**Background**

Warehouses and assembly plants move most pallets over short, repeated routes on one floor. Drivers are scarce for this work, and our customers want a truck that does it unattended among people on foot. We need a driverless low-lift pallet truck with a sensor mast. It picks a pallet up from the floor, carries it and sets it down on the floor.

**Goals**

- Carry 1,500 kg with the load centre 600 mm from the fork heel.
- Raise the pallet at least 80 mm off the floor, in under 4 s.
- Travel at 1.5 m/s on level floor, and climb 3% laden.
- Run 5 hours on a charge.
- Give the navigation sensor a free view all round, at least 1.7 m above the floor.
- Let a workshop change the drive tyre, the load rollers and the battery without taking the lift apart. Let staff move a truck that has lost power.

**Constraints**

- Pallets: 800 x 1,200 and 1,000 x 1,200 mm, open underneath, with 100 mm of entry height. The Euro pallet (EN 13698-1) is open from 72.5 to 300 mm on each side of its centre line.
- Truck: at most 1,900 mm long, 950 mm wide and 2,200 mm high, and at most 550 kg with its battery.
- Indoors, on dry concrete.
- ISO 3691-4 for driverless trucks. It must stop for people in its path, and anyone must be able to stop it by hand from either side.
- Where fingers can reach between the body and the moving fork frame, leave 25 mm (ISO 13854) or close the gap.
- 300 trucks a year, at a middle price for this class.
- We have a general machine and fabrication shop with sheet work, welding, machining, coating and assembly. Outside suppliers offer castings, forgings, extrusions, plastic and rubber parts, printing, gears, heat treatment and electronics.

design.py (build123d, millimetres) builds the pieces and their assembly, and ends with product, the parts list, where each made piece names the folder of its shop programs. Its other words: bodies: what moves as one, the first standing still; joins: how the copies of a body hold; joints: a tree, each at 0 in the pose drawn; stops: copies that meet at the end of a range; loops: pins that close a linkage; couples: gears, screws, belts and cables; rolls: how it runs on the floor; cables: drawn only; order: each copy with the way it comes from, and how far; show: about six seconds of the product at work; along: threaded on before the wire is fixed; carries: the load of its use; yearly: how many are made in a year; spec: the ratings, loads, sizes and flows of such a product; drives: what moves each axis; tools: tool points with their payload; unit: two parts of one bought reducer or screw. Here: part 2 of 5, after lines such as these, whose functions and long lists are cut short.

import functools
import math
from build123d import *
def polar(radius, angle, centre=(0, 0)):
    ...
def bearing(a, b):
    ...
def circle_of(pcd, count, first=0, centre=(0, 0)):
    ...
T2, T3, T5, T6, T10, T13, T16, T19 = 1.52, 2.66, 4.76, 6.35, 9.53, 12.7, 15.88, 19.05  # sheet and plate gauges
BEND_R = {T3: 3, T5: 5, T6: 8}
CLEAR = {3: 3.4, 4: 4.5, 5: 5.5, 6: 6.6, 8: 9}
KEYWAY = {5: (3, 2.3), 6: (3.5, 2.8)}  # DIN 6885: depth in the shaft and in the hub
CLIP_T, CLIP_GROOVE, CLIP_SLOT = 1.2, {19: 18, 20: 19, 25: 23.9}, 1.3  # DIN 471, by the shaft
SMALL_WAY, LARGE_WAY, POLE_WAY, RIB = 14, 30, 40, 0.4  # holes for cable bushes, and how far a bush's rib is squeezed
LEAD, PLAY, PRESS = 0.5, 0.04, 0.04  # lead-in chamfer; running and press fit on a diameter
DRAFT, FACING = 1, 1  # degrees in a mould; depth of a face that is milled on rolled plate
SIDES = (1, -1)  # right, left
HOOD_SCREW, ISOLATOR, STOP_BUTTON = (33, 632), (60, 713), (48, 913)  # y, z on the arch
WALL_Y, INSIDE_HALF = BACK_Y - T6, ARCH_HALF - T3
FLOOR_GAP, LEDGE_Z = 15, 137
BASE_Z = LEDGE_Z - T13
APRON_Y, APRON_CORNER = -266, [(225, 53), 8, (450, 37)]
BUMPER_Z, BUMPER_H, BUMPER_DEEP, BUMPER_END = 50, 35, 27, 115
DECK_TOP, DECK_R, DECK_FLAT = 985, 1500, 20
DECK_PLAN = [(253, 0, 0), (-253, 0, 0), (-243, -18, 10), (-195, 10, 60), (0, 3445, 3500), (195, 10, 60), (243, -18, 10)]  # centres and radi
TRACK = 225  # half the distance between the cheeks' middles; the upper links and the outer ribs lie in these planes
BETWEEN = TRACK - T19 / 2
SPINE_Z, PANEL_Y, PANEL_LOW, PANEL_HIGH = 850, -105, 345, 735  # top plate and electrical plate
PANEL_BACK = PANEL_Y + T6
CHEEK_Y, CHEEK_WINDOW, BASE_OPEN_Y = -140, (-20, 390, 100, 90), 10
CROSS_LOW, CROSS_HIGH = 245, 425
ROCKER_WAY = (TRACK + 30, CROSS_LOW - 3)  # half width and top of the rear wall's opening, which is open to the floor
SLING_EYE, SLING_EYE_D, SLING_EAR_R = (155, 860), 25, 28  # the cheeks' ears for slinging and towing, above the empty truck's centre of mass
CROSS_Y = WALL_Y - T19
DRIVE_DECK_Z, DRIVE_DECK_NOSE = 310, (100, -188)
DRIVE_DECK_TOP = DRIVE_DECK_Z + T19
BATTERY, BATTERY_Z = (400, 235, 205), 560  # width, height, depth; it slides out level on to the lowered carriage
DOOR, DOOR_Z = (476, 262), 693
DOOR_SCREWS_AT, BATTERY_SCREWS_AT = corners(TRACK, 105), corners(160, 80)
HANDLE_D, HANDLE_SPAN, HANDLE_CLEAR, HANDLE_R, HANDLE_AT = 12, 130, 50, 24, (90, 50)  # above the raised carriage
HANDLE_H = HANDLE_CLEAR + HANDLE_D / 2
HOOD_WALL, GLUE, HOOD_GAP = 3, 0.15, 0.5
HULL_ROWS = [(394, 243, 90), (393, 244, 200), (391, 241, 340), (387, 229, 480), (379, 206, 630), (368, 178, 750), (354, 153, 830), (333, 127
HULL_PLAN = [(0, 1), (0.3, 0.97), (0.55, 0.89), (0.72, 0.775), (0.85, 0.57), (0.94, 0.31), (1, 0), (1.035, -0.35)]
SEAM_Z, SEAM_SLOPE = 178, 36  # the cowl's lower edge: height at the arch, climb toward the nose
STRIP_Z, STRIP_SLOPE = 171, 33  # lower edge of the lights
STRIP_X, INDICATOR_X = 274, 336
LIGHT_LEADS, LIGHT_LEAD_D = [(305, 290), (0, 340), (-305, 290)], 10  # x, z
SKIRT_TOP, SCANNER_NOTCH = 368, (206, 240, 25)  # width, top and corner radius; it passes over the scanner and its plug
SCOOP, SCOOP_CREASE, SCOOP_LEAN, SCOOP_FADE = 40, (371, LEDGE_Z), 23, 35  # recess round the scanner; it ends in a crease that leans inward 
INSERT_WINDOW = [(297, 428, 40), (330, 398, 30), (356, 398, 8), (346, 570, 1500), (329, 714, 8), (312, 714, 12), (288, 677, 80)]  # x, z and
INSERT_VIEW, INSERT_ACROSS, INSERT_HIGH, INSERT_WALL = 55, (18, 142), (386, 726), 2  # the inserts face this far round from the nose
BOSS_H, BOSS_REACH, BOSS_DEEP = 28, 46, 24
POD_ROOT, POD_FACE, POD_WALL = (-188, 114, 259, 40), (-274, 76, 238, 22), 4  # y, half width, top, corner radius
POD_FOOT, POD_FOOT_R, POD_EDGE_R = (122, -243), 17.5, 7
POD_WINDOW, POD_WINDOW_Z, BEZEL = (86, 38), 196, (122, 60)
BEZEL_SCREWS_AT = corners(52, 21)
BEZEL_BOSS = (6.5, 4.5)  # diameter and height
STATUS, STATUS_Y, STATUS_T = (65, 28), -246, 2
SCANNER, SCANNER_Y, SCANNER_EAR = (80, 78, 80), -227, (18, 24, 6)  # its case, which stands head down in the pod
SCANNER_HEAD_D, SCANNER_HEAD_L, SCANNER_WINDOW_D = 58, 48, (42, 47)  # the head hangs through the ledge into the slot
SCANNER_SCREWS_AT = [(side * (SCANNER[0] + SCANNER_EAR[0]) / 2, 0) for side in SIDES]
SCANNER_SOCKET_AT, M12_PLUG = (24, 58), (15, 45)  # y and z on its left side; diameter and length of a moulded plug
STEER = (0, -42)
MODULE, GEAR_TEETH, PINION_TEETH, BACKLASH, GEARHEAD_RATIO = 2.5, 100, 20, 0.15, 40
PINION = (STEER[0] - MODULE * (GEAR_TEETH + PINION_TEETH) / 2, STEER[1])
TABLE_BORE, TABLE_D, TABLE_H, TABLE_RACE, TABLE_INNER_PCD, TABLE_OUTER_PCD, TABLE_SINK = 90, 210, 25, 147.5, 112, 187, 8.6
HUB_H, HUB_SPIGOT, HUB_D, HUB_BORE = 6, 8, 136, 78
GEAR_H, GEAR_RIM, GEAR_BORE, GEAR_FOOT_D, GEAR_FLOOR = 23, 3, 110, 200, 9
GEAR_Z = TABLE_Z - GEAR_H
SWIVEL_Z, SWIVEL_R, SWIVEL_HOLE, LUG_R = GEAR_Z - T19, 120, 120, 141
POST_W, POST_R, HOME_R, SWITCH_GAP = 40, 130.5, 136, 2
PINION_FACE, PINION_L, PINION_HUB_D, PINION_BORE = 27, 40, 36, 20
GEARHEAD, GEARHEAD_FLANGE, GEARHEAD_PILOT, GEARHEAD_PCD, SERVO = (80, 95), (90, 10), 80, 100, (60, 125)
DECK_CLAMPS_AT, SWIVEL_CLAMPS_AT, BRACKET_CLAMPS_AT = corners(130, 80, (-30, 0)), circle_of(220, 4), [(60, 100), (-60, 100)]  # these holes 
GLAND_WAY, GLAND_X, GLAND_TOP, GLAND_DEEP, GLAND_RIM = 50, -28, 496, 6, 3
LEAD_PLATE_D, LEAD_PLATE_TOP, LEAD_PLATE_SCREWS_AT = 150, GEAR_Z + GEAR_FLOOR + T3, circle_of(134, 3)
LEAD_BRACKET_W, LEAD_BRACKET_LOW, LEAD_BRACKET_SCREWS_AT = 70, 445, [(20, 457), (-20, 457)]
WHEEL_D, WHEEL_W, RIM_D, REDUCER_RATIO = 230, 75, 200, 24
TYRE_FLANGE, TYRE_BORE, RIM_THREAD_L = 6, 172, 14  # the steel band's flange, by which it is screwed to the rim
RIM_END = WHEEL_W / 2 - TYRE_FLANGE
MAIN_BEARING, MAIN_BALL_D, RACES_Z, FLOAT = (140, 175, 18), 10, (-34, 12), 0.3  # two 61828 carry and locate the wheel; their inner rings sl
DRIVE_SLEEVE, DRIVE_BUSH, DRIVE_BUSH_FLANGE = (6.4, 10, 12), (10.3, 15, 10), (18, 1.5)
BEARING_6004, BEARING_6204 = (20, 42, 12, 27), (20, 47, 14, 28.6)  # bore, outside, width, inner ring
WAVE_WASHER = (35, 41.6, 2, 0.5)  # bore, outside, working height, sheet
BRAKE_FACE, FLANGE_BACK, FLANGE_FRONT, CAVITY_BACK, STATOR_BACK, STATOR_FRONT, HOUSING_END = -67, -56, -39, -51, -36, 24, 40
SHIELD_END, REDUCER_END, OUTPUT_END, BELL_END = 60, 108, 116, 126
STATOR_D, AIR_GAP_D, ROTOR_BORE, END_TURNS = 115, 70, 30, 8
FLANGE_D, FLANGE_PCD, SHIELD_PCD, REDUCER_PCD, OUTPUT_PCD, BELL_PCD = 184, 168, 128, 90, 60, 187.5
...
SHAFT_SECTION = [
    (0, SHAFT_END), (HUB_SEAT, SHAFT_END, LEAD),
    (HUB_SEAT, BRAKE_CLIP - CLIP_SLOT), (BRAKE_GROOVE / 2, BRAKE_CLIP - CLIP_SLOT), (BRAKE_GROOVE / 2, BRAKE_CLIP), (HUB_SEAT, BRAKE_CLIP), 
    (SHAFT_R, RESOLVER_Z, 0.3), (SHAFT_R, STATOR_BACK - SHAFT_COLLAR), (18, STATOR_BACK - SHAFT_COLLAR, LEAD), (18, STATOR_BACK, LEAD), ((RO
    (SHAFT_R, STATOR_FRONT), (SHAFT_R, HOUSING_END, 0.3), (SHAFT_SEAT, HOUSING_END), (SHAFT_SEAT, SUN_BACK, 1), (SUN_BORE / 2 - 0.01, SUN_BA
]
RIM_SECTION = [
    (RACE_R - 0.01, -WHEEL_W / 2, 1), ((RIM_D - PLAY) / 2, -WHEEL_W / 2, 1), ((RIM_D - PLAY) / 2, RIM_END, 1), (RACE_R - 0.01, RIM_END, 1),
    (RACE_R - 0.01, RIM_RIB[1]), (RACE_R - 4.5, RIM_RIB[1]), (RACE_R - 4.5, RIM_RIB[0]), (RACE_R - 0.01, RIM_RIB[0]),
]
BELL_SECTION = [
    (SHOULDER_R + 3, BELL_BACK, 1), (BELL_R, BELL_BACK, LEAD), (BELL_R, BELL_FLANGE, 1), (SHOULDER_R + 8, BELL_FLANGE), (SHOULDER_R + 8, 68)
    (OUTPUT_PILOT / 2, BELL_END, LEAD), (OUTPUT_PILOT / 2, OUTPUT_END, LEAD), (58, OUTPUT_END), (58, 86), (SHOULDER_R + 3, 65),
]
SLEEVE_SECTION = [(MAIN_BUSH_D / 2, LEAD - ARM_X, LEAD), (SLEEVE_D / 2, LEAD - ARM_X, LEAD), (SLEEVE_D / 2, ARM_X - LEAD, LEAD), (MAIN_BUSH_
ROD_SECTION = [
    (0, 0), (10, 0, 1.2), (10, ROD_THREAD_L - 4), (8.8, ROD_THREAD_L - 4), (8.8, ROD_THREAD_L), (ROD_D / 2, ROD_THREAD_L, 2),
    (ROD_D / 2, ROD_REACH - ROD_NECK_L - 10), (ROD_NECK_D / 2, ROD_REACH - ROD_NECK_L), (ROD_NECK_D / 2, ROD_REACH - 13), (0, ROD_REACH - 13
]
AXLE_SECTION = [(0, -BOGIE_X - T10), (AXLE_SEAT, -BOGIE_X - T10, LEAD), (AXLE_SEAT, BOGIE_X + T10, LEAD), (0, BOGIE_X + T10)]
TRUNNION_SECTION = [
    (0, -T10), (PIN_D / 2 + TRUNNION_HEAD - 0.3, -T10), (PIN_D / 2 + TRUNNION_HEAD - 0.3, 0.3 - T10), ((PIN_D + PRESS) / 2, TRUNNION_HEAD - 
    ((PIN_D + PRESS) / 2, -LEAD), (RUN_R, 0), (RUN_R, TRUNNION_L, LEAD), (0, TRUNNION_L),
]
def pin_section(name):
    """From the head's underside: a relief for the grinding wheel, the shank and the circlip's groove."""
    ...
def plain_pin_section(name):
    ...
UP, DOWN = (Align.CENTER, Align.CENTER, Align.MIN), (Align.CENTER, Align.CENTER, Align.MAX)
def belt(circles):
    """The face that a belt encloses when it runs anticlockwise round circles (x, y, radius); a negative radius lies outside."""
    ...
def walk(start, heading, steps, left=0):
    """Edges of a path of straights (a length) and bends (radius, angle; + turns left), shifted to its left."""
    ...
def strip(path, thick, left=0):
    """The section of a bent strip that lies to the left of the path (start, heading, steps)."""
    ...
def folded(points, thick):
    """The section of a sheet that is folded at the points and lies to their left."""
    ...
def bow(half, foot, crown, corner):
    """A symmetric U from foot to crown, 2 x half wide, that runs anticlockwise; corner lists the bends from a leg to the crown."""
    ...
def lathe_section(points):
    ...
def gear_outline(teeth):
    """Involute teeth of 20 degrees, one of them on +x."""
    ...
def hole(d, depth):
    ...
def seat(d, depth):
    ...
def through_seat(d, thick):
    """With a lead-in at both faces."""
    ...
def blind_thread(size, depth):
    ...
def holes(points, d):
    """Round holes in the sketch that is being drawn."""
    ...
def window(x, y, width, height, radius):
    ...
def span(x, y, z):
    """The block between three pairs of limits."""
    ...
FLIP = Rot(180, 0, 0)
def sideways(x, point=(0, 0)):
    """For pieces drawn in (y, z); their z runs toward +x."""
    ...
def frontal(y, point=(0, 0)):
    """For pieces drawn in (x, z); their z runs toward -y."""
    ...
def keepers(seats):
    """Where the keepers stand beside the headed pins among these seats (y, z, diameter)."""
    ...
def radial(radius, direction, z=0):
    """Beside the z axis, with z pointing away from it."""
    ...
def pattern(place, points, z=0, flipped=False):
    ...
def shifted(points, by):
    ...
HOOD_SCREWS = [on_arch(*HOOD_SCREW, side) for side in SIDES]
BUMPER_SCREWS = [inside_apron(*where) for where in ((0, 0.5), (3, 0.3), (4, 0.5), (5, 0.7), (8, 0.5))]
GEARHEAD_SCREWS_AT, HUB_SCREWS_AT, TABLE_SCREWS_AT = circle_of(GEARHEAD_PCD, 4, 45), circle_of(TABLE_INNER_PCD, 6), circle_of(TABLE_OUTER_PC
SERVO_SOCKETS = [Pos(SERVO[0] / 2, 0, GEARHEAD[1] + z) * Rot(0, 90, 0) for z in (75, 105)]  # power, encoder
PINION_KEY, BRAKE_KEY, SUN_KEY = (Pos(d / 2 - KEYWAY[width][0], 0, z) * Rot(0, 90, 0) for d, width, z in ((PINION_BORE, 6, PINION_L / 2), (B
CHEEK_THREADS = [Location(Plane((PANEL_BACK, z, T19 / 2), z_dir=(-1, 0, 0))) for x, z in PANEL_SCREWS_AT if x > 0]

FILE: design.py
def make_cheek():
    with BuildPart() as cheek:
        with BuildSketch():
            ear = [(WALL_Y, SLING_EYE[1] - SLING_EAR_R, 0), (*SLING_EYE, SLING_EAR_R), (WALL_Y - 20, SLING_EYE[1] + SLING_EAR_R, 0), (WALL_Y - 50, POLE_FOOT, 0)]
            add(belt([(CHEEK_Y, LEDGE_Z, 0), (BASE_OPEN_Y, LEDGE_Z, 0), (*ROCKER_A, 26), (WALL_Y, ROCKER_WAY[1], 0), *ear, (0, POLE_FOOT, 0), (PANEL_BACK, PANEL_HIGH, 0), (PANEL_BACK, PANEL_LOW - 5, 0), (CHEEK_Y, PANEL_LOW - 5, 0)]))
            window(*CHEEK_WINDOW, 25)
            holes([SLING_EYE], SLING_EYE_D)
        extrude(amount=T19)
        with Locations(*pattern(Pos(), (ROCKER_A, LINK_A), T19)):
            through_seat(BUSH_D, T19)
        with Locations(*CHEEK_THREADS):
            blind_thread(6, 14)
    return cheek.part


def make_cross_plate():
    with BuildPart() as plate:
        with BuildSketch():
            Rectangle(2 * BETWEEN, CROSS_HIGH - CROSS_LOW, align=UP[1:])
            for side in SIDES:
                window(side * TRACK, LINK_A[1] - CROSS_LOW, *LINK_WAY, 5)
        extrude(amount=T19)
    return plate.part


def make_drive_deck():
    """About the steering axis."""
    half = [(DRIVE_DECK_NOSE[0], DRIVE_DECK_NOSE[1]), (BETWEEN, CHEEK_Y), (BETWEEN, CROSS_Y)]
    pinion = (PINION[0] - STEER[0], 0)
    with BuildPart() as deck:
        with BuildSketch():
            Polygon(*shifted(half + [(-x, y) for x, y in half[::-1]], (0, -STEER[1])), align=None)
            holes(HUB_SCREWS_AT + DECK_CLAMPS_AT, CLEAR[8])
            holes(shifted(GEARHEAD_SCREWS_AT, pinion), 6)
            holes([(HOME_R, 0)], 12)
        extrude(amount=T19)
        with Locations(FLIP):
            hole(HUB_FACE_D, FACING)
        with Locations(Pos(0, 0, FACING) * FLIP):
            seat(TABLE_BORE, T19)
        with Locations((*pinion, T19)):
            seat(GEARHEAD_PILOT, T19)
    return deck.part


def make_stop_post():
    with BuildPart() as post:
        with BuildSketch():
            Rectangle(POST_W, DRIVE_DECK_Z - SWIVEL_Z, align=UP[1:])
        extrude(amount=T13)
    return post.part


def make_ram_lug():
    with BuildPart() as lug:
        with BuildSketch():
            add(belt([(WALL_Y, CROSS_LOW + 10, 0), (*RAM_FOOT, 26), (176, 320, -21), (WALL_Y + 10, CROSS_HIGH - 15, 0), (WALL_Y, CROSS_HIGH - 15, 0)]))
            holes(keepers([(*RAM_FOOT, PIN_D)]), SPRING_PIN_D)
        extrude(amount=T13)
        with Locations((*RAM_FOOT, T13)):
            through_seat(PIN_D, T13)
    return lug.part


def make_battery_tray():
    with BuildPart() as tray:
        with BuildSketch():
            Rectangle(2 * BETWEEN, BATTERY[2], align=DOWN[1:])
            window(PINION[0] + 5, PINION[1] - WALL_Y - 20, 90, 120, 10)  # the steering motor is lifted out through here
            window(0, STEER[1] - WALL_Y - 20, 130, 170, 10)  # and a key reaches the screws that hold the drive unit
        extrude(amount=T6)
    return tray.part


def make_top_plate():
    with BuildPart() as plate:
        with BuildSketch():
            Rectangle(2 * BETWEEN, WALL_Y, align=UP[1:])
            holes([(0, POLE_Y)], POLE_WAY)
        extrude(amount=T13)
    return plate.part


def make_battery_door():
    with BuildPart() as door:
        with BuildSketch():
            RectangleRounded(*DOOR, 10)
            holes(DOOR_SCREWS_AT, CLEAR[5])
            holes(BATTERY_SCREWS_AT, CLEAR[6])
        extrude(amount=T5)
    return door.part


def make_door_handle():
    """It stands on z = 0."""
    half = HANDLE_SPAN / 2
    with BuildPart() as handle:
        with BuildLine(Plane.XZ) as path:
            FilletPolyline((-half, 0), (-half, HANDLE_H), (half, HANDLE_H), (half, 0), radius=HANDLE_R)
        with BuildSketch(Plane((-half, 0, 0))):
            Circle(HANDLE_D / 2)
        sweep(path=path.line)
    return handle.part


def make_bumper():
    path = bow(INSIDE_HALF, BUMPER_END, APRON_Y, APRON_CORNER)
    with BuildPart() as bumper:
        with BuildSketch(Plane.XY.offset(BUMPER_Z)):
            add(strip(path, BUMPER_DEEP, -BUMPER_DEEP))
        extrude(amount=BUMPER_H)
        crown = Wire(walk(*path, -BUMPER_DEEP))
        fillet([e for e in bumper.edges() if (e @ 0).Z == (e @ 1).Z and crown.distance_to(Vector((e @ 0.5).X, (e @ 0.5).Y)) < 0.01], 8)
        with BuildSketch(Plane.XY.offset(BUMPER_Z + 0.55 * BUMPER_H)):  # the crease between the lip and the switching chamber
            add(strip(path, 3, -BUMPER_DEEP - 1))
        extrude(amount=3, mode=Mode.SUBTRACT)
        with Locations(*[place * Pos(0, 0, 1 - T6) for place in BUMPER_SCREWS]):
            hole(6, 13)
    return bumper.part


# ---- Hood: cowl, skirt, inserts, lights and pod are bonded into one ----
def ease(t):
    t = min(max(t, 0), 1)
    return t * t * (3 - 2 * t)


@functools.cache
def hull_face(depth, part):
    """The cowl's or the skirt's surface, offset inward by depth."""
    plan = Edge.make_spline([Vector(-x, -y) for x, y in HULL_PLAN[:0:-1]] + [Vector(x, -y) for x, y in HULL_PLAN])
    profile = Edge.make_spline([Vector(*row) for row in HULL_ROWS])
    columns, rows, high = (41, 30, 1) if part == "cowl" else (121, 30, 0.32)

    def point(p, r):
        at = Vector(p.X * r.X, p.Y * r.Y, r.Z)
        if part == "skirt":
            under = (STRIP_Z - at.Y * math.tan(math.radians(STRIP_SLOPE)) - at.Z) / 95
            end = (SCOOP_CREASE[0] - (at.Z - SCOOP_CREASE[1]) * math.tan(math.radians(SCOOP_LEAN)) - abs(at.X)) / SCOOP_FADE
            at += Vector(0, SCOOP * ease(under) * ease(end) * ease(-at.Y / 60), 0)
        return at

    def sunk(p, dp, r, dr):
        at = point(p, r)
        return at - (point(p + dp * 1e-4, r) - at).normalized().cross((point(p, r + dr * 0.01) - at).normalized()).normalized() * depth

    across = [(plan @ (i / (columns - 1)), plan % (i / (columns - 1))) for i in range(columns)]
    levels = [(profile @ (high * k / (rows - 1)), profile % (high * k / (rows - 1))) for k in range(rows)]
    curves = [Edge.make_spline([sunk(*p, *r) for p in across], parameters=list(range(columns))) for r in levels]
    return Shell.make_loft([Wire([curve]) for curve in curves]).face()


@functools.cache
def hull(depth, part):
    """All that lies behind that surface."""
    return Solid.extrude(hull_face(depth, part), (0, 400, 0))


def sloped(z, angle):
    """The plane that climbs toward the nose from height z at the arch."""
    return Plane((0, 0, z), x_dir=(1, 0, 0), z_dir=(0, math.sin(math.radians(angle)), math.cos(math.radians(angle))))


def insert_view(side):
    a = math.radians(INSERT_VIEW)
    return Plane((0, 0, 0), x_dir=(math.cos(a), side * math.sin(a), 0), z_dir=(side * math.sin(a), -math.cos(a), 0))


def insert_window(side):
    with BuildSketch() as opening:
        Polygon(*[(side * x, z) for x, z, _ in INSERT_WINDOW[::side]], align=None)
        for x, z, radius in INSERT_WINDOW:
            fillet(opening.vertices().sort_by_distance((side * x, z, 0))[0], radius)
    return opening.face()


def insert_room(side):
    return span(sorted(side * u for u in INSERT_ACROSS), INSERT_HIGH, (200, 400))


def deck_notch():
    """Seen from the front; the deck laps over this edge."""
    half, crown = DECK_PLAN[0][0] + 3.5, DECK_TOP - T3 - HOOD_GAP
    low = crown - (half - DECK_FLAT / 2) ** 2 / (2 * DECK_R)
    with BuildSketch() as notch:
        with BuildLine():
            ThreePointArc((-half, low), (0, crown), (half, low))
            Polyline((half, low), (half, crown + 15), (-half, crown + 15), (-half, low))
        make_face()
        fillet(notch.vertices(), 5)
    return notch.face()


def hood_room(low, high, x=(-500, 500)):
    return span(x, (-400, -HOOD_GAP), (low, high))


def make_cowl():
    with BuildPart() as cowl:
        add(hull(0, "cowl") & hood_room(SEAM_Z - 20, DECK_TOP + 10))
        add(hull(HOOD_WALL, "cowl"), mode=Mode.SUBTRACT)
        split(bisect_by=sloped(SEAM_Z, SEAM_SLOPE), keep=Keep.TOP)
        with BuildSketch(Plane.XZ):
            add([deck_notch(), *map(insert_window, SIDES)])
        extrude(amount=300, mode=Mode.SUBTRACT)
    return cowl.part


def scanner_notch():
    width, top, radius = SCANNER_NOTCH
    return belt([(side * (width / 2 - radius), z, radius) for side, z in ((-1, LEDGE_Z - 5), (1, LEDGE_Z - 5), (1, top - radius), (-1, top - radius))])


def make_skirt():
    with BuildPart() as skirt:
        add(hull(HOOD_WALL + GLUE, "skirt") & hood_room(LEDGE_Z + HOOD_GAP, SKIRT_TOP))
        add(hull(2 * HOOD_WALL + GLUE, "skirt"), mode=Mode.SUBTRACT)
        with BuildSketch(Plane.XZ):
            add(scanner_notch())
            with Locations(*LIGHT_LEADS):
                Circle(LIGHT_LEAD_D / 2)
        extrude(amount=300, mode=Mode.SUBTRACT)
    return skirt.part


def side_insert(side):
    view = insert_view(side)
    with BuildPart() as insert:
        add(view.to_local_coords(hull(HOOD_WALL + GLUE, "cowl")) & insert_room(side))
        add(view.to_local_coords(hull(HOOD_WALL + GLUE + INSERT_WALL, "cowl")), mode=Mode.SUBTRACT)
    return insert.part


def make_right_insert():
    return side_insert(1)


def make_left_insert():
    return side_insert(-1)


def light(x):
    """A length of the light band under the cowl's edge."""
    with BuildPart() as band:
        add(hull(0, "cowl") & hood_room(STRIP_Z, SKIRT_TOP, x))
        add(hull(HOOD_WALL, "cowl"), mode=Mode.SUBTRACT)
        split(bisect_by=sloped(SEAM_Z - HOOD_GAP, SEAM_SLOPE), keep=Keep.BOTTOM)
        split(bisect_by=sloped(STRIP_Z, STRIP_SLOPE), keep=Keep.TOP)
    return band.part


def make_light_strip():
    return light((-STRIP_X, STRIP_X))


def make_right_indicator():
    return light((STRIP_X + HOOD_GAP, INDICATOR_X))


def make_left_indicator():
    return light((-INDICATOR_X, -STRIP_X - HOOD_GAP))


@functools.cache
def make_right_boss():
    """Bonded inside the cowl; it reaches back under the arch, where a screw draws it tight."""
    x, z = HOOD_SCREWS[0].position.X, HOOD_SCREW[1]
    levels = (z - BOSS_H / 2, z + BOSS_H / 2)
    with BuildPart() as boss:
        add(span((x - BOSS_DEEP - 20, x), (-BOSS_REACH, -BOSS_REACH / 2), levels))
        add(span((x - BOSS_DEEP, x), (-BOSS_REACH, 0), levels))
        add(hull(HOOD_WALL + GLUE, "cowl"), mode=Mode.INTERSECT)
        add(span((x - BOSS_DEEP, x + 5), (0, BOSS_REACH), levels))
        split(bisect_by=Plane(HOOD_SCREWS[0]).offset(-T3 - 0.02), keep=Keep.BOTTOM)
        with Locations(HOOD_SCREWS[0] * Pos(0, 0, -T3)):
            hole(6, 11)
    return boss.part


def make_left_boss():
    with BuildPart() as boss:
        add(mirror(make_right_boss(), Plane.YZ, mode=Mode.PRIVATE))
    return boss.part


def pod_body(wall=0):
    with BuildPart() as body:
        for y, half, top, radius in (POD_ROOT, POD_FACE):
            with BuildSketch(Plane.XZ.offset(-y)):
                add(belt([(wall - half, LEDGE_Z, 0), (half - wall, LEDGE_Z, 0), (half - radius, top - radius, radius - wall), (radius - half, top - radius, radius - wall)]))
        loft(ruled=True)
        if wall:
            split(bisect_by=Plane.XZ.offset(-POD_FACE[0] - wall), keep=Keep.BOTTOM)
        else:
            fillet(body.faces().sort_by(Axis.Y)[0].edges().sort_by(Axis.Z)[1:], POD_EDGE_R)
    return body.part


POD_SLOPE = bearing(POD_FACE[::2], POD_ROOT[::2])
STATUS_PLACE = Pos(0, STATUS_Y, POD_FACE[2] + (STATUS_Y - POD_FACE[0]) * math.tan(math.radians(POD_SLOPE))) * Rot(POD_SLOPE, 0, 0)
BEZEL_PLACE = frontal(POD_FACE[0], (0, POD_WINDOW_Z))


def pod_outside():
    """With the feet by which the hood is screwed down."""
    x, y = POD_FOOT
    with BuildPart() as outside:
        with BuildSketch(Plane.XY.offset(LEDGE_Z)):
            add(belt([(-x, y, POD_FOOT_R), (x, y, POD_FOOT_R), (x + POD_FOOT_R + 2, POD_ROOT[0], 0), (-x - POD_FOOT_R - 2, POD_ROOT[0], 0)]))
        extrude(amount=2 * POD_WALL)
        split(bisect_by=Plane(Pos(0, y, LEDGE_Z + POD_WALL + 0.5) * Rot(DRAFT, 0, 0)), keep=Keep.BOTTOM)
        add(pod_body())
    return outside.part


def status_opening(reach=1):
    """The pane's rebate and the hole under it."""
    with BuildPart() as opening:
        for inset, depth in ((-0.6, STATUS_T), (10, POD_WALL + 0.1)):
            with BuildSketch(Plane(STATUS_PLACE).offset(-depth)):
                RectangleRounded(STATUS[0] - inset, STATUS[1] - 2 * inset, 3)
            extrude(amount=depth + reach, dir=(0, 0, 1))
    return opening.part


def foot_seat(side, reach=5):
    with BuildPart() as seat:
        with Locations((side * POD_FOOT[0], POD_FOOT[1], LEDGE_Z + POD_WALL)):
            Cylinder(POD_FOOT_R - 2, reach, align=UP)
            Cylinder(CLEAR[6] / 2, POD_WALL, align=DOWN)
    return seat.part


def make_pod():
    with BuildPart() as pod:
        add(pod_outside())
        add([pod_body(POD_WALL), hull(HOOD_WALL, "skirt"), status_opening(), *[foot_seat(side) for side in SIDES]], mode=Mode.SUBTRACT)
        with BuildSketch(Plane(BEZEL_PLACE).offset(-POD_WALL)):
            RectangleRounded(POD_WINDOW[0] + 2, POD_WINDOW[1] + 2, 4)
        extrude(amount=POD_WALL, taper=DRAFT, mode=Mode.SUBTRACT)
        with BuildSketch(Plane(BEZEL_PLACE).offset(-POD_WALL)):
            with Locations(*BEZEL_SCREWS_AT):
                Circle(BEZEL_BOSS[0] / 2)
        extrude(amount=-BEZEL_BOSS[1], taper=DRAFT)
        with Locations(*pattern(BEZEL_PLACE, BEZEL_SCREWS_AT)):
            hole(2.3, POD_WALL + BEZEL_BOSS[1])
    return pod.part


def make_pod_bezel():
    with BuildPart() as bezel:
        with BuildSketch():
            RectangleRounded(*BEZEL, 8)
            window(0, 0, *POD_WINDOW, 3)
            holes(BEZEL_SCREWS_AT, CLEAR[3])
        extrude(amount=T2)
    return bezel.part


def make_status_window():
    with BuildPart() as pane:
        with BuildSketch():
            RectangleRounded(*STATUS, 3)
        extrude(amount=STATUS_T)
    return pane.part


SCANNER_SOCKET = Pos(-SCANNER[0] / 2, *SCANNER_SOCKET_AT) * Rot(0, -90, 0)


def make_scanner():
    """Its ears lie on z = 0, and its head hangs below."""
    width, depth, height = SCANNER
    head, (neck, flare) = SCANNER_HEAD_D / 2, (d / 2 for d in SCANNER_WINDOW_D)
    with BuildPart() as scanner:
        with BuildSketch():
            RectangleRounded(width, depth, 8)
        extrude(amount=height)
        chamfer(scanner.edges().group_by(Axis.Z)[-1], 1)
        with BuildSketch():
            RectangleRounded(width + 2 * SCANNER_EAR[0], SCANNER_EAR[1], 5)
            holes(SCANNER_SCREWS_AT, CLEAR[5])
        extrude(amount=SCANNER_EAR[2])
        revolve(lathe_section([(0, -SCANNER_HEAD_L), (head, -SCANNER_HEAD_L, 1), (head, 4 - SCANNER_HEAD_L), (flare, 8 - SCANNER_HEAD_L), (neck, -T13), (head, -T13, 1), (head, 0), (0, 0)]), Axis.Z)
        with Locations(SCANNER_SOCKET):
            Cylinder(6, SOCKET_L, align=UP)
    return scanner.part


def make_scanner_plug():
    """Its ring screws on to the socket, which stands on z = 0."""
    r, length = M12_PLUG[0] / 2, M12_PLUG[1]
    with BuildPart() as plug:
        revolve(lathe_section([(6, 0), (r, 0, LEAD), (r, length - 15), (4, length), (0, length), (0, SOCKET_L + 1), (6, SOCKET_L + 1)]), Axis.Z)
    return plug.part


# ---- Steering ----
def make_turntable_hub():
    with BuildPart() as hub:
        revolve(lathe_section(HUB_SECTION), Axis.Z)
        with Locations(*pattern(Pos(), HUB_SCREWS_AT, HUB_H)):
            hole(CLEAR[8], HUB_H)
    return hub.part


def make_turntable_outer():
    race, middle = TABLE_RACE / 2 + 0.25, TABLE_H / 2
    with BuildPart() as ring:
        revolve(lathe_section([(race, 0), (TABLE_D / 2, 0, 1.2), (TABLE_D / 2, TABLE_H, 1.2), (race, TABLE_H), (race, middle + 7), (race + 7, middle), (race, middle - 7)]), Axis.Z)
        with Locations(*pattern(Pos(), circle_of(TABLE_OUTER_PCD, 12), TABLE_H)):
            hole(CLEAR[8], TABLE_H)
            hole(14, TABLE_SINK)
    return ring.part


def make_turntable_inner():
    race, middle = TABLE_RACE / 2, TABLE_H / 2
    with BuildPart() as ring:
        revolve(lathe_section([(TABLE_BORE / 2, 0, 1.2), (race - 0.25, 0), (race - 0.25, middle - 7), (race, middle - 7), (race + 7, middle), (race, middle + 7), (race - 0.25, middle + 7), (race - 0.25, TABLE_H), (TABLE_BORE / 2, TABLE_H, 1.2)]), Axis.Z)
        with Locations(*pattern(Pos(), circle_of(TABLE_INNER_PCD, 12), TABLE_H)):
            hole(8, TABLE_H)
    return ring.part


def make_ring_gear():
    with BuildPart() as gear:
        revolve(lathe_section(GEAR_SECTION), Axis.Z)
        extrude(Pos(0, 0, -10) * gear_outline(GEAR_TEETH), 2 * GEAR_H, mode=Mode.INTERSECT)
        with Locations(*pattern(Pos(), TABLE_SCREWS_AT, GEAR_H)):
            hole(CLEAR[8], GEAR_H + FACING)
        with Locations(*pattern(Pos(), LEAD_PLATE_SCREWS_AT, GEAR_FLOOR)):
            hole(4, GEAR_FLOOR + FACING)
    return gear.part


def make_lead_plate():
    """About the steering axis; it lies in the ring gear, between the leads and the tyre."""
    with BuildPart() as plate:
        with BuildSketch():
            Circle(LEAD_PLATE_D / 2)
            holes([(GLAND_X, 0)], GLAND_WAY)
            holes(LEAD_PLATE_SCREWS_AT, CLEAR[4])
        extrude(amount=T3)
    return plate.part


def make_lead_bracket():
    """It reaches back from the electrical plate to the steering axis."""
    half = LEAD_BRACKET_W / 2
    with BuildPart() as bracket:
        with BuildSketch(Plane.YZ):
            add(folded([(STEER[1] + half, GLAND_TOP), (PANEL_BACK, GLAND_TOP), (PANEL_BACK, LEAD_BRACKET_LOW)], T3))
        extrude(amount=half, both=True)
        fillet(bracket.edges().filter_by(Axis.Z).group_by(Axis.Y)[-1], 20)
        with Locations((*STEER, GLAND_TOP)):
            hole(GLAND_WAY, T3)
        with Locations(*pattern(frontal(PANEL_BACK), LEAD_BRACKET_SCREWS_AT)):
            hole(CLEAR[5], T3)
    return bracket.part


@functools.cache
def make_lead_gland():
    """Its flange lies on z = 0, and its rib springs out under the sheet."""
    r = GLAND_WAY / 2
    with BuildPart() as gland:
        revolve(lathe_section([(0, -GLAND_DEEP), (r - LEAD, -GLAND_DEEP), (r + RIB, -T3 - LEAD), (r + RIB, -T3), (r, -T3), (r, 0), (r + GLAND_RIM, 0), (r + GLAND_RIM, GLAND_RIM, 1), (0, GLAND_RIM)]), Axis.Z)
        for k, d in HUB_LEADS.items():
            with Locations((0, k * MOTOR_LEAD_PITCH, GLAND_RIM)):
                hole(d, GLAND_RIM + GLAND_DEEP)
    return gland.part

def make_pinion():
    with BuildPart() as pinion:
        revolve(lathe_section(PINION_SECTION), Axis.Z)
        extrude(gear_outline(PINION_TEETH), PINION_L, mode=Mode.INTERSECT)
        add(span((0, PINION_BORE / 2 + KEYWAY[6][1]), (-3, 3), (0, PINION_L)), mode=Mode.SUBTRACT)
    return pinion.part


def make_swivel_plate():
    with BuildPart() as plate:
        with BuildSketch():
            Circle(SWIVEL_R)
            add(belt([(SWIVEL_R - 10, -24, 0), (LUG_R - 6, -12, 5), (LUG_R - 6, 12, 5), (SWIVEL_R - 10, 24, 0)]))  # meets the stop posts and trips the home switch
            holes(TABLE_SCREWS_AT, 8)
            holes(SWIVEL_CLAMPS_AT, CLEAR[6])
        extrude(amount=T19)
        with Locations((0, 0, T19)):
            hole(GEAR_FACE_D, FACING)
        with Locations((0, 0, T19 - FACING)):
            seat(SWIVEL_HOLE, T19)
    return plate.part


def make_steering_motor():
    """Servo with its gearhead and multi-turn encoder; the flange lies on z = 0."""
    size, height = GEARHEAD
    with BuildPart() as case:
        with BuildSketch():
            RectangleRounded(GEARHEAD_FLANGE[0], GEARHEAD_FLANGE[0], 8)
            holes(GEARHEAD_SCREWS_AT, CLEAR[6])
        extrude(amount=GEARHEAD_FLANGE[1])
        revolve(lathe_section([(0, -5), (GEARHEAD_PILOT / 2 - PLAY / 2, -5, LEAD), (GEARHEAD_PILOT / 2 - PLAY / 2, 0), (size / 2, 0), (size / 2, height, 2), (0, height)]), Axis.Z)
        with BuildSketch(Plane.XY.offset(height)):
            RectangleRounded(SERVO[0], SERVO[0], 7)
        extrude(amount=SERVO[1])
        with Locations(*SERVO_SOCKETS):
            Cylinder(8, SOCKET_L, align=UP)
        with Locations(Pos(0, 0, -5) * FLIP):
            hole(25 + PLAY, 35)
    return case.part


def make_steering_shaft():
    """Its z = 0 is the pinion's lower face."""
    top = DRIVE_DECK_TOP + 30 - GEAR_Z
    with BuildPart() as shaft:
        revolve(lathe_section([(0, 0.5), (PINION_BORE / 2 - 0.01, 0.5, LEAD), (PINION_BORE / 2 - 0.01, PINION_L), (12.5, PINION_L), (12.5, top), (0, top)]), Axis.Z)
        keyway(PINION_KEY, 6, 28)
        with Locations(FLIP):
            hole(6, 18)
    return shaft.part


def keyway(place, width, length):
    with BuildSketch(Plane(place)) as slot:
        SlotOverall(length, width)
    extrude(slot.sketch, width, mode=Mode.SUBTRACT)


def make_key(width, length):
    with BuildPart() as key:
        with BuildSketch():
            SlotOverall(length, width)
        extrude(amount=width)
    return key.part


# ---- Hub motor and wheel ----
def make_wheel_bracket():
    top = SWIVEL_Z - WHEEL_D / 2
    with BuildPart() as bracket:
        with BuildSketch():
            add(belt([(0, 0, BRACKET_R), (BRACKET_HALF, top, 0), (-BRACKET_HALF, top, 0)]))
            window(0, top, 60, 60, 10)  # for the brake's lead, and for fingers to reach the motor's plug
            holes(FLANGE_SCREWS_AT + BRACKET_CLAMPS_AT, CLEAR[8])
            holes(COVER_SCREWS_AT, 4)
        extrude(amount=T19)
        with Locations((0, 0, T19)):
            hole(FLANGE_FACE_D, FACING)
        with Locations((0, 0, T19 - FACING)):
            seat(MAIN_BEARING[0], T19)
    return bracket.part


FLANGE_THREADS, SHIELD_THREADS = pattern(Pos(), FLANGE_SCREWS_AT, FLANGE_FRONT), pattern(Pos(), SHIELD_SCREWS_AT, HOUSING_END)
BRAKE_THREADS, RESOLVER_THREADS = pattern(Pos(), BRAKE_SCREWS_AT, BRAKE_FACE, flipped=True), pattern(Pos(), RESOLVER_SCREWS_AT, RESOLVER_Z)
MOTOR_LEADS = [Pos(k * MOTOR_LEAD_PITCH, FLANGE_D / 2, MOTOR_LEAD_Z) * Rot(-90, 0, 0) for k in (*PHASES, len(PHASES) - 1)]  # the last is the resolver's
MOTOR_SOCKET_PLACE = Pos(0, MOTOR_FLAT, MOTOR_LEAD_Z) * Rot(-90, 0, 0)
MOTOR_SOCKET_THREADS = pattern(MOTOR_SOCKET_PLACE, MOTOR_SOCKET_SCREWS_AT)


def make_motor_housing():
    with BuildPart() as housing:
        revolve(lathe_section(HOUSING_SECTION), Axis.Z)
        with Locations(*FLANGE_THREADS):
            hole(8, FLANGE_FRONT - FLANGE_BACK)
        with Locations(*SHIELD_THREADS):
            blind_thread(5, 12)
        with Locations(*BRAKE_THREADS):
            blind_thread(6, 14)
        add(span((-FLANGE_D / 2, FLANGE_D / 2), (MOTOR_FLAT, FLANGE_D), (FLANGE_BACK, FLANGE_FRONT)), mode=Mode.SUBTRACT)
        with Locations(*RESOLVER_THREADS, *MOTOR_SOCKET_THREADS):
            blind_thread(3, 10)
        with Locations(*MOTOR_LEADS):
            hole(MOTOR_LEAD_D, FLANGE_D / 3)  # potted with silicone once the leads are through
    return housing.part


def make_motor_socket():
    """Its base lies on z = 0, over the lead holes."""
    with BuildPart() as socket:
        with BuildSketch():
            RectangleRounded(MOTOR_SOCKET_BASE[0], MOTOR_SOCKET[1], 3)
            holes(MOTOR_SOCKET_SCREWS_AT, CLEAR[3])
        extrude(amount=MOTOR_SOCKET_BASE[1])
        Box(*MOTOR_SOCKET, align=UP)
    return socket.part


def make_motor_plug():
    """Its contacts, key and latch are left out."""
    with BuildPart() as plug:
        Box(*MOTOR_SOCKET[:2], MOTOR_PLUG_H, align=UP)
        chamfer(plug.edges().group_by(Axis.Z)[-1], 1)
    return plug.part


def make_motor_shield():
    with BuildPart() as shield:
        revolve(lathe_section(SHIELD_SECTION), Axis.Z)
        for points, size in ((SHIELD_SCREWS_AT, 5), (REDUCER_SCREWS_AT, 6)):
            with Locations(*pattern(Pos(), points, SHIELD_END)):
                hole(CLEAR[size], SHIELD_END - HOUSING_END)
    return shield.part


def make_rotor_shaft():
    with BuildPart() as shaft:
        revolve(lathe_section(SHAFT_SECTION), Axis.Z)
        keyway(BRAKE_KEY, 6, 16)
        keyway(SUN_KEY, 5, 16)
    return shaft.part


def make_stator():
    inner, outer = AIR_GAP_D / 2 + 0.5, STATOR_D / 2 - 0.03
    turns = lambda z, way: [(inner + 2, z), (inner + 2, z + way * END_TURNS, 2), (outer - 9, z + way * END_TURNS, 2), (outer - 9, z)][:: -way]
    with BuildPart() as stator:
        revolve(lathe_section([(inner, STATOR_BACK), *turns(STATOR_BACK, -1), (outer, STATOR_BACK, LEAD), (outer, STATOR_FRONT), *turns(STATOR_FRONT, 1), (inner, STATOR_FRONT)]), Axis.Z)
        add(span((-12, 12), (inner + 3, TERMINAL_R), (MOTOR_LEAD_Z - 2.5, STATOR_BACK)))  # terminal
    return stator.part


def make_ring(bore, outside, width, edge=0.3):
    """A bearing's ring, a bush, a seal or a washer; it stands on z = 0."""
    with BuildPart() as ring:
        revolve(lathe_section([(bore / 2, 0), (outside / 2, 0, edge), (outside / 2, width, edge), (bore / 2, width)]), Axis.Z)
    return ring.part


@functools.cache
def make_bearing_inner(size):
    return make_ring(size[0], size[3], size[2], 0.1)


@functools.cache
def make_bearing_outer(size):
    return make_ring(size[3] + 0.1, size[1], size[2])


@functools.cache
def make_wheel_bearing_inner():
    """Its balls are drawn as one bead with it."""
    bore, outside, width = MAIN_BEARING
    with BuildPart() as ring:
        add(make_ring(bore, (bore + outside) / 2 - 0.1, width))
        with Locations((0, 0, width / 2)):
            Torus((bore + outside) / 4, MAIN_BALL_D / 2)
    return ring.part


@functools.cache
def make_wheel_bearing_outer():
    bore, outside, width = MAIN_BEARING
    with BuildPart() as ring:
        add(make_ring((bore + outside) / 2 + 0.1, outside, width))
        with Locations((0, 0, width / 2)):
            Torus((bore + outside) / 4, (MAIN_BALL_D + PLAY) / 2, mode=Mode.SUBTRACT)
    return ring.part


def make_shaft_seal():
    """Its lip faces the reducer's grease at +z."""
    r, room = BEARING_6004[0] / 2, (SEAL_D - BEARING_6004[0]) / 2
    ring = [(0.93, 0), (1, 0.1), (1, 0.9), (0.93, 1), (0.76, 1), (0.72, 0.95), (0.72, 0.28)]
    lip = [(0.3, 0.28), (0.25, 0.42), (0.3, 0.56), (0.3, 0.76), (0.36, 0.8), (0.36, 0.88), (0.3, 0.95), (0.23, 0.95), (0, 0.72), (0.205, 0.28), (0.22, 0)]
    with BuildPart() as seal:
        with BuildSketch(Plane.XZ):
            Polygon(*[(r + a * room, b * SEAL_W) for a, b in ring], *[(r + a * SEAL_W, b * SEAL_W) for a, b in lip], align=None)
            with Locations((r + 0.34 * SEAL_W, 0.66 * SEAL_W)):
                Circle(0.07 * SEAL_W)  # garter spring
        revolve(axis=Axis.Z)
    return seal.part


def make_brake_body():
    """The coil body with its armature plate; z = 0 lies on the housing."""
    with BuildPart() as body:
        revolve(lathe_section([(17.5, BRAKE_DISC), (BRAKE_D / 2, BRAKE_DISC), (BRAKE_D / 2, BRAKE_L, 1.3), (17.5, BRAKE_L)]), Axis.Z)
        with Locations(*[(x, -y) for x, y in BRAKE_SCREWS_AT]):
            Cylinder(5, BRAKE_DISC, align=UP)
            Cylinder(3.2, BRAKE_L, align=UP, mode=Mode.SUBTRACT)
        with Locations(*pattern(Pos(), RELEASE_SCREWS_AT, BRAKE_L)):
            hole(CLEAR[5], BRAKE_L - BRAKE_DISC - 7)
            hole(5, BRAKE_L - BRAKE_DISC)
    return body.part


def make_brake_disc():
    lining = BRAKE_PCD / 2 - 6
    with BuildPart() as disc:
        revolve(lathe_section([(SHAFT_SEAT, 0), (lining, 0), (lining, BRAKE_DISC), (17, BRAKE_DISC), (17, BRAKE_HUB), (BRAKE_BORE / 2, BRAKE_HUB), (BRAKE_BORE / 2, 1)]), Axis.Z)
        add(span((0, BRAKE_BORE / 2 + KEYWAY[6][1]), (-3, 3), (0, BRAKE_HUB)), mode=Mode.SUBTRACT)
    return disc.part


def cover_body(wall=0):
    """A cup with a duct for the leads."""
    with BuildPart() as body:
        with BuildSketch():
            Circle(COVER_R - wall)
            Rectangle(COVER_NOTCH - 2 * wall, COVER_DUCT - wall, align=UP[1:])
        extrude(amount=COVER_L - wall, dir=(0, 0, -1), taper=DRAFT)
        fillet(body.edges().group_by(Axis.Z)[0], COVER_WALL + 1 - wall)
    return body.part


def cover_outside():
    with BuildPart() as outside:
        add(cover_body())
        with BuildSketch():
            Circle(COVER_R + 4)
            for at in COVER_SCREWS_AT:
                add(belt([(*at, 8), (0, 0, 30)]))
        extrude(amount=-COVER_WALL)
    return outside.part


def make_brake_cover():
    """Its z = 0 lies on the wheel bracket, and it reaches toward -z."""
    with BuildPart() as cover:
        add(cover_outside())
        add(cover_body(COVER_WALL), mode=Mode.SUBTRACT)
        with BuildSketch(Plane.XZ.offset(-COVER_R)):
            Trapezoid(COVER_NOTCH - 2 * COVER_WALL - 1, 32, 90 - 2 * DRAFT, align=UP[1:], rotation=180)
        extrude(amount=COVER_R - COVER_DUCT, mode=Mode.SUBTRACT)
        with Locations(*COVER_SCREWS_AT):
            hole(CLEAR[4], COVER_WALL)
    return cover.part


def make_resolver_stator():
    with BuildPart() as stator:
        add(make_ring(*RESOLVER))
        with Locations(*pattern(Pos(), RESOLVER_SCREWS_AT, RESOLVER[2])):
            hole(CLEAR[3], RESOLVER[2])
    return stator.part


def make_wave_washer():
    bore, outside, height, thick = WAVE_WASHER
    wave = (height - thick) / 2
    rim = lambda d: Edge.make_spline([(*polar(d / 2, a), wave + wave * math.cos(math.radians(3 * a))) for a in range(0, 360, 10)], periodic=True)
    with BuildPart() as washer:
        extrude(Face.make_surface_from_curves(rim(bore), rim(outside)), amount=thick, dir=(0, 0, 1))
    return washer.part


def make_reducer_case():
    with BuildPart() as case:
        revolve(lathe_section([(REDUCER_PILOT / 2, SHIELD_END, LEAD), (REDUCER_D / 2, SHIELD_END, 1), (REDUCER_D / 2, REDUCER_END, 2), (37.05, REDUCER_END), (37.05, SUN_END), (16, SUN_END), (16, SUN_BACK), (REDUCER_PILOT / 2, SUN_BACK)]), Axis.Z)
        with Locations(*pattern(Pos(), REDUCER_SCREWS_AT, SHIELD_END, flipped=True)):
            hole(6, 14)
    return case.part


def make_reducer_sun():
    with BuildPart() as sun:
        revolve(lathe_section([(SUN_BORE / 2, SUN_BACK, LEAD), (15.9, SUN_BACK), (15.9, SUN_END), (SUN_BORE / 2, SUN_END)]), Axis.Z)
        add(span((0, SUN_BORE / 2 + KEYWAY[5][1]), (-2.5, 2.5), (SUN_BACK, SUN_END)), mode=Mode.SUBTRACT)
    return sun.part


def make_reducer_output():
    pilot = (OUTPUT_PILOT - PLAY) / 2
    with BuildPart() as output:
        revolve(lathe_section([(0, SUN_END + 0.5), (37, SUN_END + 0.5), (37, REDUCER_END + 0.5), (42, REDUCER_END + 0.5), (42, OUTPUT_END), (pilot, OUTPUT_END), (pilot, OUTPUT_END + 4, LEAD), (0, OUTPUT_END + 4)]), Axis.Z)
        with Locations(*pattern(Pos(), OUTPUT_SCREWS_AT, OUTPUT_END)):
            hole(8, 13)
    return output.part


def make_wheel_rim():
    with BuildPart() as rim:
        revolve(lathe_section(RIM_SECTION), Axis.Z)
        with Locations(*pattern(Pos(), BELL_SCREWS_AT, RIM_END)):
            blind_thread(6, RIM_THREAD_L)
    return rim.part


def make_wheel_bell():
    with BuildPart() as bell:
        revolve(lathe_section(BELL_SECTION), Axis.Z)
        for points, d, z in ((BELL_SCREWS_AT, DRIVE_BUSH[1], BELL_FLANGE), (OUTPUT_SCREWS_AT, CLEAR[8], BELL_END)):
            with Locations(*pattern(Pos(), points, z)):
                hole(d, 10)
    return bell.part


@functools.cache
def make_drive_bush():
    """Its flange lies under z = 0."""
    (bore, outside, length), (flange, high) = DRIVE_BUSH, DRIVE_BUSH_FLANGE
    with BuildPart() as bush:
        revolve(lathe_section([(bore / 2, -high, LEAD), (flange / 2, -high), (flange / 2, 0), ((outside + PRESS) / 2, 0), ((outside + PRESS) / 2, length, LEAD), (bore / 2, length)]), Axis.Z)
    return bush.part


def tyred(bore, d, width, radius):
    with BuildPart() as wheel:
        Cylinder(d / 2, width)
        fillet(wheel.edges().filter_by(GeomType.CIRCLE), radius)
        Cylinder(bore / 2, width, mode=Mode.SUBTRACT)
    return wheel.part


def make_tyre():
    with BuildPart() as tyre:
        add(tyred(RIM_D, WHEEL_D, WHEEL_W, 6))
        with BuildSketch(Plane.XY.offset(RIM_END)):
            Circle(RIM_D / 2 + 1)
            Circle(TYRE_BORE / 2, mode=Mode.SUBTRACT)
            holes(BELL_SCREWS_AT, CLEAR[6])
        extrude(amount=TYRE_FLANGE)
    return tyre.part


# ---- Sprung castor; z = 0 is its mounting face ----
CASTOR_AXLE = (CASTOR_TRAIL, CASTOR_D / 2 - BASE_Z)


def make_castor_plate():
    with BuildPart() as plate:
        with BuildSketch():
            RectangleRounded(*CASTOR_PLATE[:2], 8)
            holes(CASTOR_SCREWS_AT, CLEAR[8])
        extrude(amount=-CASTOR_PLATE[2])
        revolve(lathe_section([(0, 0), (0, -23), (14, -23), (14, -20.05), (10, -20.05), (10, -12), (32, -12), (32, 0)]), Axis.Z)
    return plate.part


def make_castor_fork():
    with BuildPart() as fork:
        with BuildSketch(Plane.YZ.offset(22), Plane.YZ.offset(-27)):
            add(belt([(20, -19, 0), (-20, -19, 0), (-36, -52, 12), (*CASTOR_AXLE, 14)]))
        extrude(amount=5)
        revolve(lathe_section([(10.05, -12), (10.05, -20), (35, -20), (35, -12, 1)]), Axis.Z)
        with Locations(sideways(0, CASTOR_AXLE)):
            Cylinder(6, 58)
        with Locations(sideways(0, (-36, -52))):
            Cylinder(11, 44)  # spring pack
    return fork.part


def make_castor_wheel():
    return tyred(12.1, CASTOR_D, 43, 8)


# ---- Lift linkage: plates are drawn in (y, z) ----
def about_first(seats, points=None):
    return shifted(points or seats, (-seats[0][0], -seats[0][1]))


def pinned_plate(outline, thick, seats, cut=()):
    """A laser-cut plate with reamed seats and plain holes, each (y, z, diameter), about its first seat."""
    with BuildPart() as plate:
        with BuildSketch():
            add(belt(about_first(seats, outline)))
            for y, z, d in [*cut, *[(*at, SPRING_PIN_D) for at in keepers(seats)]]:
                holes(about_first(seats, [(y, z)]), d)
        extrude(amount=thick)
        for y, z, d in about_first(seats):
            with Locations((y, z, thick)):
                through_seat(d, thick)
    return plate.part


LEVER_SEATS = [(*ROCKER_A, PIN_D), (*ROCKER_B, MAIN_BUSH_D), (*CRANK, PIN_D)]
LINK_SEATS = [(*at, PIN_D) for at in (LINK_A, LINK_B)]
RIB_SEATS = [(*ROCKER_B, MAIN_PIN_D), (*LINK_B, BUSH_D)]
ARM_SEATS = [(*ARM_PIVOT, MAIN_BUSH_D), (*ARM_EYE, MAIN_PIN_D), (*BOGIE, BUSH_D)]
BOGIE_SEATS = [(k * ROLLER_PITCH / 2, 0, PIN_D) for k in (0, -1, 1)]
EYE_THREAD = Pos(*about_first(ARM_SEATS)[1][:2]) * radial(EYE_R, EYE_SCREW_WAY, T19 / 2)
BLOCK_THREAD = radial(ARM_PIVOT[1] - FORK_LOW, ARM_SCREW_WAY, T16 / 2)


def make_rocker_lever():
    return pinned_plate([(*ROCKER_A, 24), (*CRANK, 20), (*ROCKER_B, 24), (*ROCKER_TUBE, 31)], T13, LEVER_SEATS, [(*ROCKER_TUBE, ROCKER_TUBE_D + 0.4)])


def make_tube(d, wall, length):
    with BuildPart() as tube:
        with BuildSketch():
            Circle(d / 2)
            Circle(d / 2 - wall, mode=Mode.SUBTRACT)
        extrude(amount=length / 2, both=True)
    return tube.part


ROCKER_TUBE_L = 2 * (FORK_X + LEVER_OUT + 6)


def make_rocker_tube():
    return make_tube(ROCKER_TUBE_D, ROCKER_TUBE_WALL, ROCKER_TUBE_L)


def make_rocker_boss():
    """Between two levers, round the main pivot's bushes."""
    return make_tube(ROCKER_BOSS_D, (ROCKER_BOSS_D - MAIN_BUSH_D) / 2, 2 * LEVER_IN)


def make_link_plate():
    return pinned_plate([(*LINK_A, 24), (*LINK_B, 24)], T13, LINK_SEATS, [(*LINK_TUBE, SPACER_D + 0.4)])


SPACER_L = 2 * (CLEVIS + T13 - 4)


def make_link_spacer():
    with BuildPart() as spacer:
        Cylinder(SPACER_D / 2, SPACER_L)
    return spacer.part


@functools.cache
def make_pin(name):
    with BuildPart() as pin:
        revolve(lathe_section(pin_section(name)), Axis.Z)
        with Locations((KEEPER_R[HEADED_PINS[name][0]], 0, 0)):
            hole(NOTCH_D, HEAD_H)
    return pin.part


def pin_pockets(name):
    return [radial(MAIN_PIN_D / 2, 0, side * PLAIN_PINS[name][0]) for side in SIDES]


@functools.cache
def make_plain_pin(name):
    with BuildPart() as pin:
        revolve(lathe_section(plain_pin_section(name)), Axis.Z)
        with Locations(*pin_pockets(name)):
            hole(*PIN_POCKET)
        with Locations((*CLOCK_AT, PLAIN_PINS[name][1])):
            hole(*CLOCK_HOLE)
    return pin.part


@functools.cache
def make_circlip(d):
    inner = CLIP_GROOVE[d] / 2
    with BuildPart() as clip:
        with BuildSketch():
            with Locations((0, 0.5)):
                Circle(inner + 2.1)
            with Locations((0, -0.6 * inner)):
                Rectangle(11.6, inner, align=DOWN[1:])
            Circle(inner + 4, mode=Mode.INTERSECT)
            Circle(inner, mode=Mode.SUBTRACT)
            Rectangle(3.6, 2 * inner, align=DOWN[1:], mode=Mode.SUBTRACT)
            holes([(side * 3.8, -1.4 - inner) for side in SIDES], 2)
        extrude(amount=CLIP_T)
    return clip.part


@functools.cache
def make_bush(bore, outside, length):
    return make_ring(bore, outside + PRESS, length)


@functools.cache
def make_spring_pin(length):
    """Its head lies on z = 0."""
    d, wall = SPRING_PIN_D, 0.2 * SPRING_PIN_D
    with BuildPart() as pin:
        Cylinder(d / 2, length, align=DOWN)
        chamfer(pin.edges().filter_by(GeomType.CIRCLE), SPRING_PIN_TAPER, wall / 2)
        hole(d - 2 * wall, length)
        add(span((-0.06 * d, 0.06 * d), (-d, 0), (-length, 0)), mode=Mode.SUBTRACT)
    return pin.part


def ram_eye(z):
    with Locations(Pos(0, 0, z) * Rot(0, 90, 0)):
        Cylinder(21, RAM_EYE_W)
        Cylinder(PIN_D / 2, RAM_EYE_W, mode=Mode.SUBTRACT)


def make_ram_barrel():
    """About its lower pin."""
    with BuildPart() as barrel:
        revolve(lathe_section([(0, 33), (RAM_D / 2, 33, 2), (RAM_D / 2, 210, 2), (20.03, 210), (20.03, 196), (RAM_BORE / 2, 196), (RAM_BORE / 2, 53), (0, 53)]), Axis.Z)
        add(span((-RAM_EYE_W / 2, RAM_EYE_W / 2), (-18, 18), (8, 34)))
        ram_eye(0)
        with Locations(Pos(RAM_D / 2 - 3, 0, RAM_PORT_Z - RAM_FOOT[1]) * Rot(0, 90, 0)):
            Cylinder(11, 13, align=UP)  # port, G1/4
    return barrel.part


def make_ram_rod():
    """About its upper pin."""
    foot = 53 - (RAM_HEAD[1] - RAM_FOOT[1])
    with BuildPart() as rod:
        revolve(lathe_section([(0, foot), (RAM_BORE / 2 - 0.03, foot, 1), (RAM_BORE / 2 - 0.03, foot + 143 - LIFT), (20, foot + 143 - LIFT), (20, -27, 1), (0, -27)]), Axis.Z)
        revolve(lathe_section([(18, -29), (RAM_D / 2 + 1, -29), (RAM_D / 2 + 1, -160), (RAM_D / 2 + 3, -160), (RAM_D / 2 + 3, -27, 1), (18, -27)]), Axis.Z)  # sleeve that keeps fingers off the barrel's end
        add(span((-RAM_EYE_W / 2, RAM_EYE_W / 2), (-16, 16), (-28, -8)))
        ram_eye(0)
    return rod.part


def make_push_rod():
    """Its z = 0 is the threaded end; the other end is coped to the sleeve. Half turns of the rod end level the fork; its nut is locked from below, with the forks up."""
    with BuildPart() as rod:
        revolve(lathe_section(ROD_SECTION), Axis.Z)
        with Locations(Pos(0, 0, ROD_REACH) * Rot(0, 90, 0)):
            Cylinder(SLEEVE_D / 2, 2 * ROD_D, mode=Mode.SUBTRACT)
    return rod.part


def make_rod_sleeve():
    with BuildPart() as sleeve:
        revolve(lathe_section(SLEEVE_SECTION), Axis.Z)
    return sleeve.part


def make_rod_end():
    """About its ball; the shank runs along +z and the pin along x."""
    with BuildPart() as housing:
        with Locations(Rot(0, 90, 0)):
            Cylinder(ROD_EYE[0] / 2, ROD_EYE[1])
        with Locations((0, 0, 40)):
            Cylinder(13.75, ROD_END_L - 40, align=UP)
        add(span((-ROD_EYE[1] / 2, ROD_EYE[1] / 2), (-11.5, 11.5), (0, 41)))
        with BuildSketch(Plane.XY.offset(ROD_END_L)):
            RegularPolygon(15, 6, major_radius=False)
        extrude(amount=-10)
        Sphere(ROD_BALL[0] / 2 + 0.03, mode=Mode.SUBTRACT)
        with Locations((0, 0, ROD_END_L)):
            hole(20, 33)
    return housing.part


def make_rod_end_ball():
    with BuildPart() as ball:
        Sphere(ROD_BALL[0] / 2)
        Box(40, 40, ROD_BALL[1], mode=Mode.INTERSECT)
        Cylinder(PIN_D / 2, 40, mode=Mode.SUBTRACT)
    return ball.part


def make_arm_plate():
    with BuildPart() as plate:
        add(pinned_plate([(*ARM_PIVOT, ARM_R), (*BOGIE, 22), (*ARM_EYE, EYE_R)], T19, ARM_SEATS, [(BOGIE[0] - ROLLER_PITCH / 2, BOGIE[1], AXLE_WAY)]))
        with Locations(EYE_THREAD):
            hole(6, EYE_R)
    return plate.part


def make_arm_tube():
    with BuildPart() as tube:
        add(make_tube(ARM_TUBE_D, ARM_TUBE_WALL, 2 * ARM_X))
        with Locations(radial(ARM_TUBE_D / 2, -90)):
            hole(VENT_D, ARM_TUBE_D / 2)
    return tube.part


def make_bogie_plate():
    """Its upper face is the inner one."""
    with BuildPart() as plate:
        add(pinned_plate([(side * ROLLER_PITCH / 2, 0, BOGIE_R) for side in SIDES], T10, BOGIE_SEATS))
        with Locations((0, 0, T10)):
            Cone(PIN_D / 2, PIN_D / 2 + TRUNNION_HEAD, TRUNNION_HEAD, align=DOWN, mode=Mode.SUBTRACT)
        with Locations(*[Pos(side * ROLLER_PITCH / 2, 0, T10 / 2) * Rot(-90, 0, 0) for side in SIDES]):
            Cylinder(SPRING_PIN_D / 2, 2 * BOGIE_R + 1, mode=Mode.SUBTRACT)
    return plate.part


AXLE_CROSS_HOLES = [radial(AXLE_SEAT, 0, side * (BOGIE_X + T10 / 2)) for side in SIDES]


def make_roller_axle():
    with BuildPart() as axle:
        revolve(lathe_section(AXLE_SECTION), Axis.Z)
        with Locations(*AXLE_CROSS_HOLES):
            hole(SPRING_PIN_D, PIN_D)
        with Locations((*CLOCK_AT, BOGIE_X + T10)):
            hole(*CLOCK_HOLE)
    return axle.part


def make_trunnion():
    """Pressed through the bogie plate from inside; z = 0 is the plate's outer face."""
    with BuildPart() as trunnion:
        revolve(lathe_section(TRUNNION_SECTION), Axis.Z)
    return trunnion.part


@functools.cache
def make_load_roller():
    with BuildPart() as roller:
        add(tyred(40, ROLLER_D, ROLLER_W, 3))
        with Locations((0, 0, ROLLER_W / 2), Pos(0, 0, -ROLLER_W / 2) * FLIP):
            seat(BEARING_6204[1] - 0.02, BEARING_6204[2])
    return roller.part


# ---- Fork carriage ----
def make_fork():
    """About its middle plane."""
    half = FORK_W / 2
    with BuildPart() as fork:
        with BuildSketch(Plane.XZ.offset(-FORK_Y)):
            add(folded([(half, FORK_LOW), (half, FORK_TOP), (-half, FORK_TOP), (-half, FORK_LOW)], T6))
        extrude(amount=FORK_Y - TIP_Y)
        with BuildSketch(Plane.XY.offset(FORK_TOP)):
            for start, end, width in FORK_WINDOWS:
                with Locations((0, (start + end) / 2)):
                    RectangleRounded(width, end - start, 4)
        extrude(amount=-T6, mode=Mode.SUBTRACT)
        with BuildSketch(Plane.YZ):
            with Locations(ARM_PIVOT):
                Circle(MAIN_PIN_D / 2 + 0.5)
        extrude(amount=half, both=True, mode=Mode.SUBTRACT)
    return fork.part


TIP_ROOT = (FORK_INSIDE - BEND_R[T6], TIP_Y)  # where the right side's bend begins


def make_fork_tip():
    """About the fork's middle plane; its sides lead the fork in between a pallet's blocks."""
    radius, side = BEND_R[T6] + T6, Pos(*TIP_ROOT) * Rot(0, 0, TIP_ANGLE)
    length = TIP_L / math.cos(math.radians(TIP_ANGLE))
    x, y = polar(length, 90 + TIP_ANGLE, TIP_ROOT)
    with BuildPart() as tip:
        with BuildSketch(Plane(side * Rot(90, 0, 0))):
            add(strip(((0, FORK_TOP), 0, [(radius, -90), FORK_TOP - FORK_LOW - radius]), T6, -T6))
        extrude(amount=-length)
        with BuildSketch(Plane(side * sideways(0))):
            Polygon((FORK_END - SWEEP_L - TIP_Y, FORK_LOW), (length, FORK_LOW), (length, SWEEP_Z), align=None)
        extrude(amount=radius, mode=Mode.SUBTRACT)
        mirror(about=Plane.YZ)
        with BuildSketch(Plane.XY.offset(FORK_TOP - T6)):
            with BuildLine():
                Polyline((-x, y), (-TIP_ROOT[0], TIP_Y), TIP_ROOT, (x, y))
                ThreePointArc((x, y), (0, FORK_END), (-x, y))
            make_face()
        extrude(amount=T6, dir=(0, 0, 1))
    return tip.part


def make_pivot_block():
    y, z = ARM_PIVOT
    with BuildPart() as block:
        add(pinned_plate([(y - 32, FORK_LOW + 6, 6), (y + 32, FORK_LOW + 6, 6), (y, z + 5, 22)], T16, [(y, z, MAIN_PIN_D)]))
        with Locations(BLOCK_THREAD):
            hole(6, z - FORK_LOW)
    return block.part
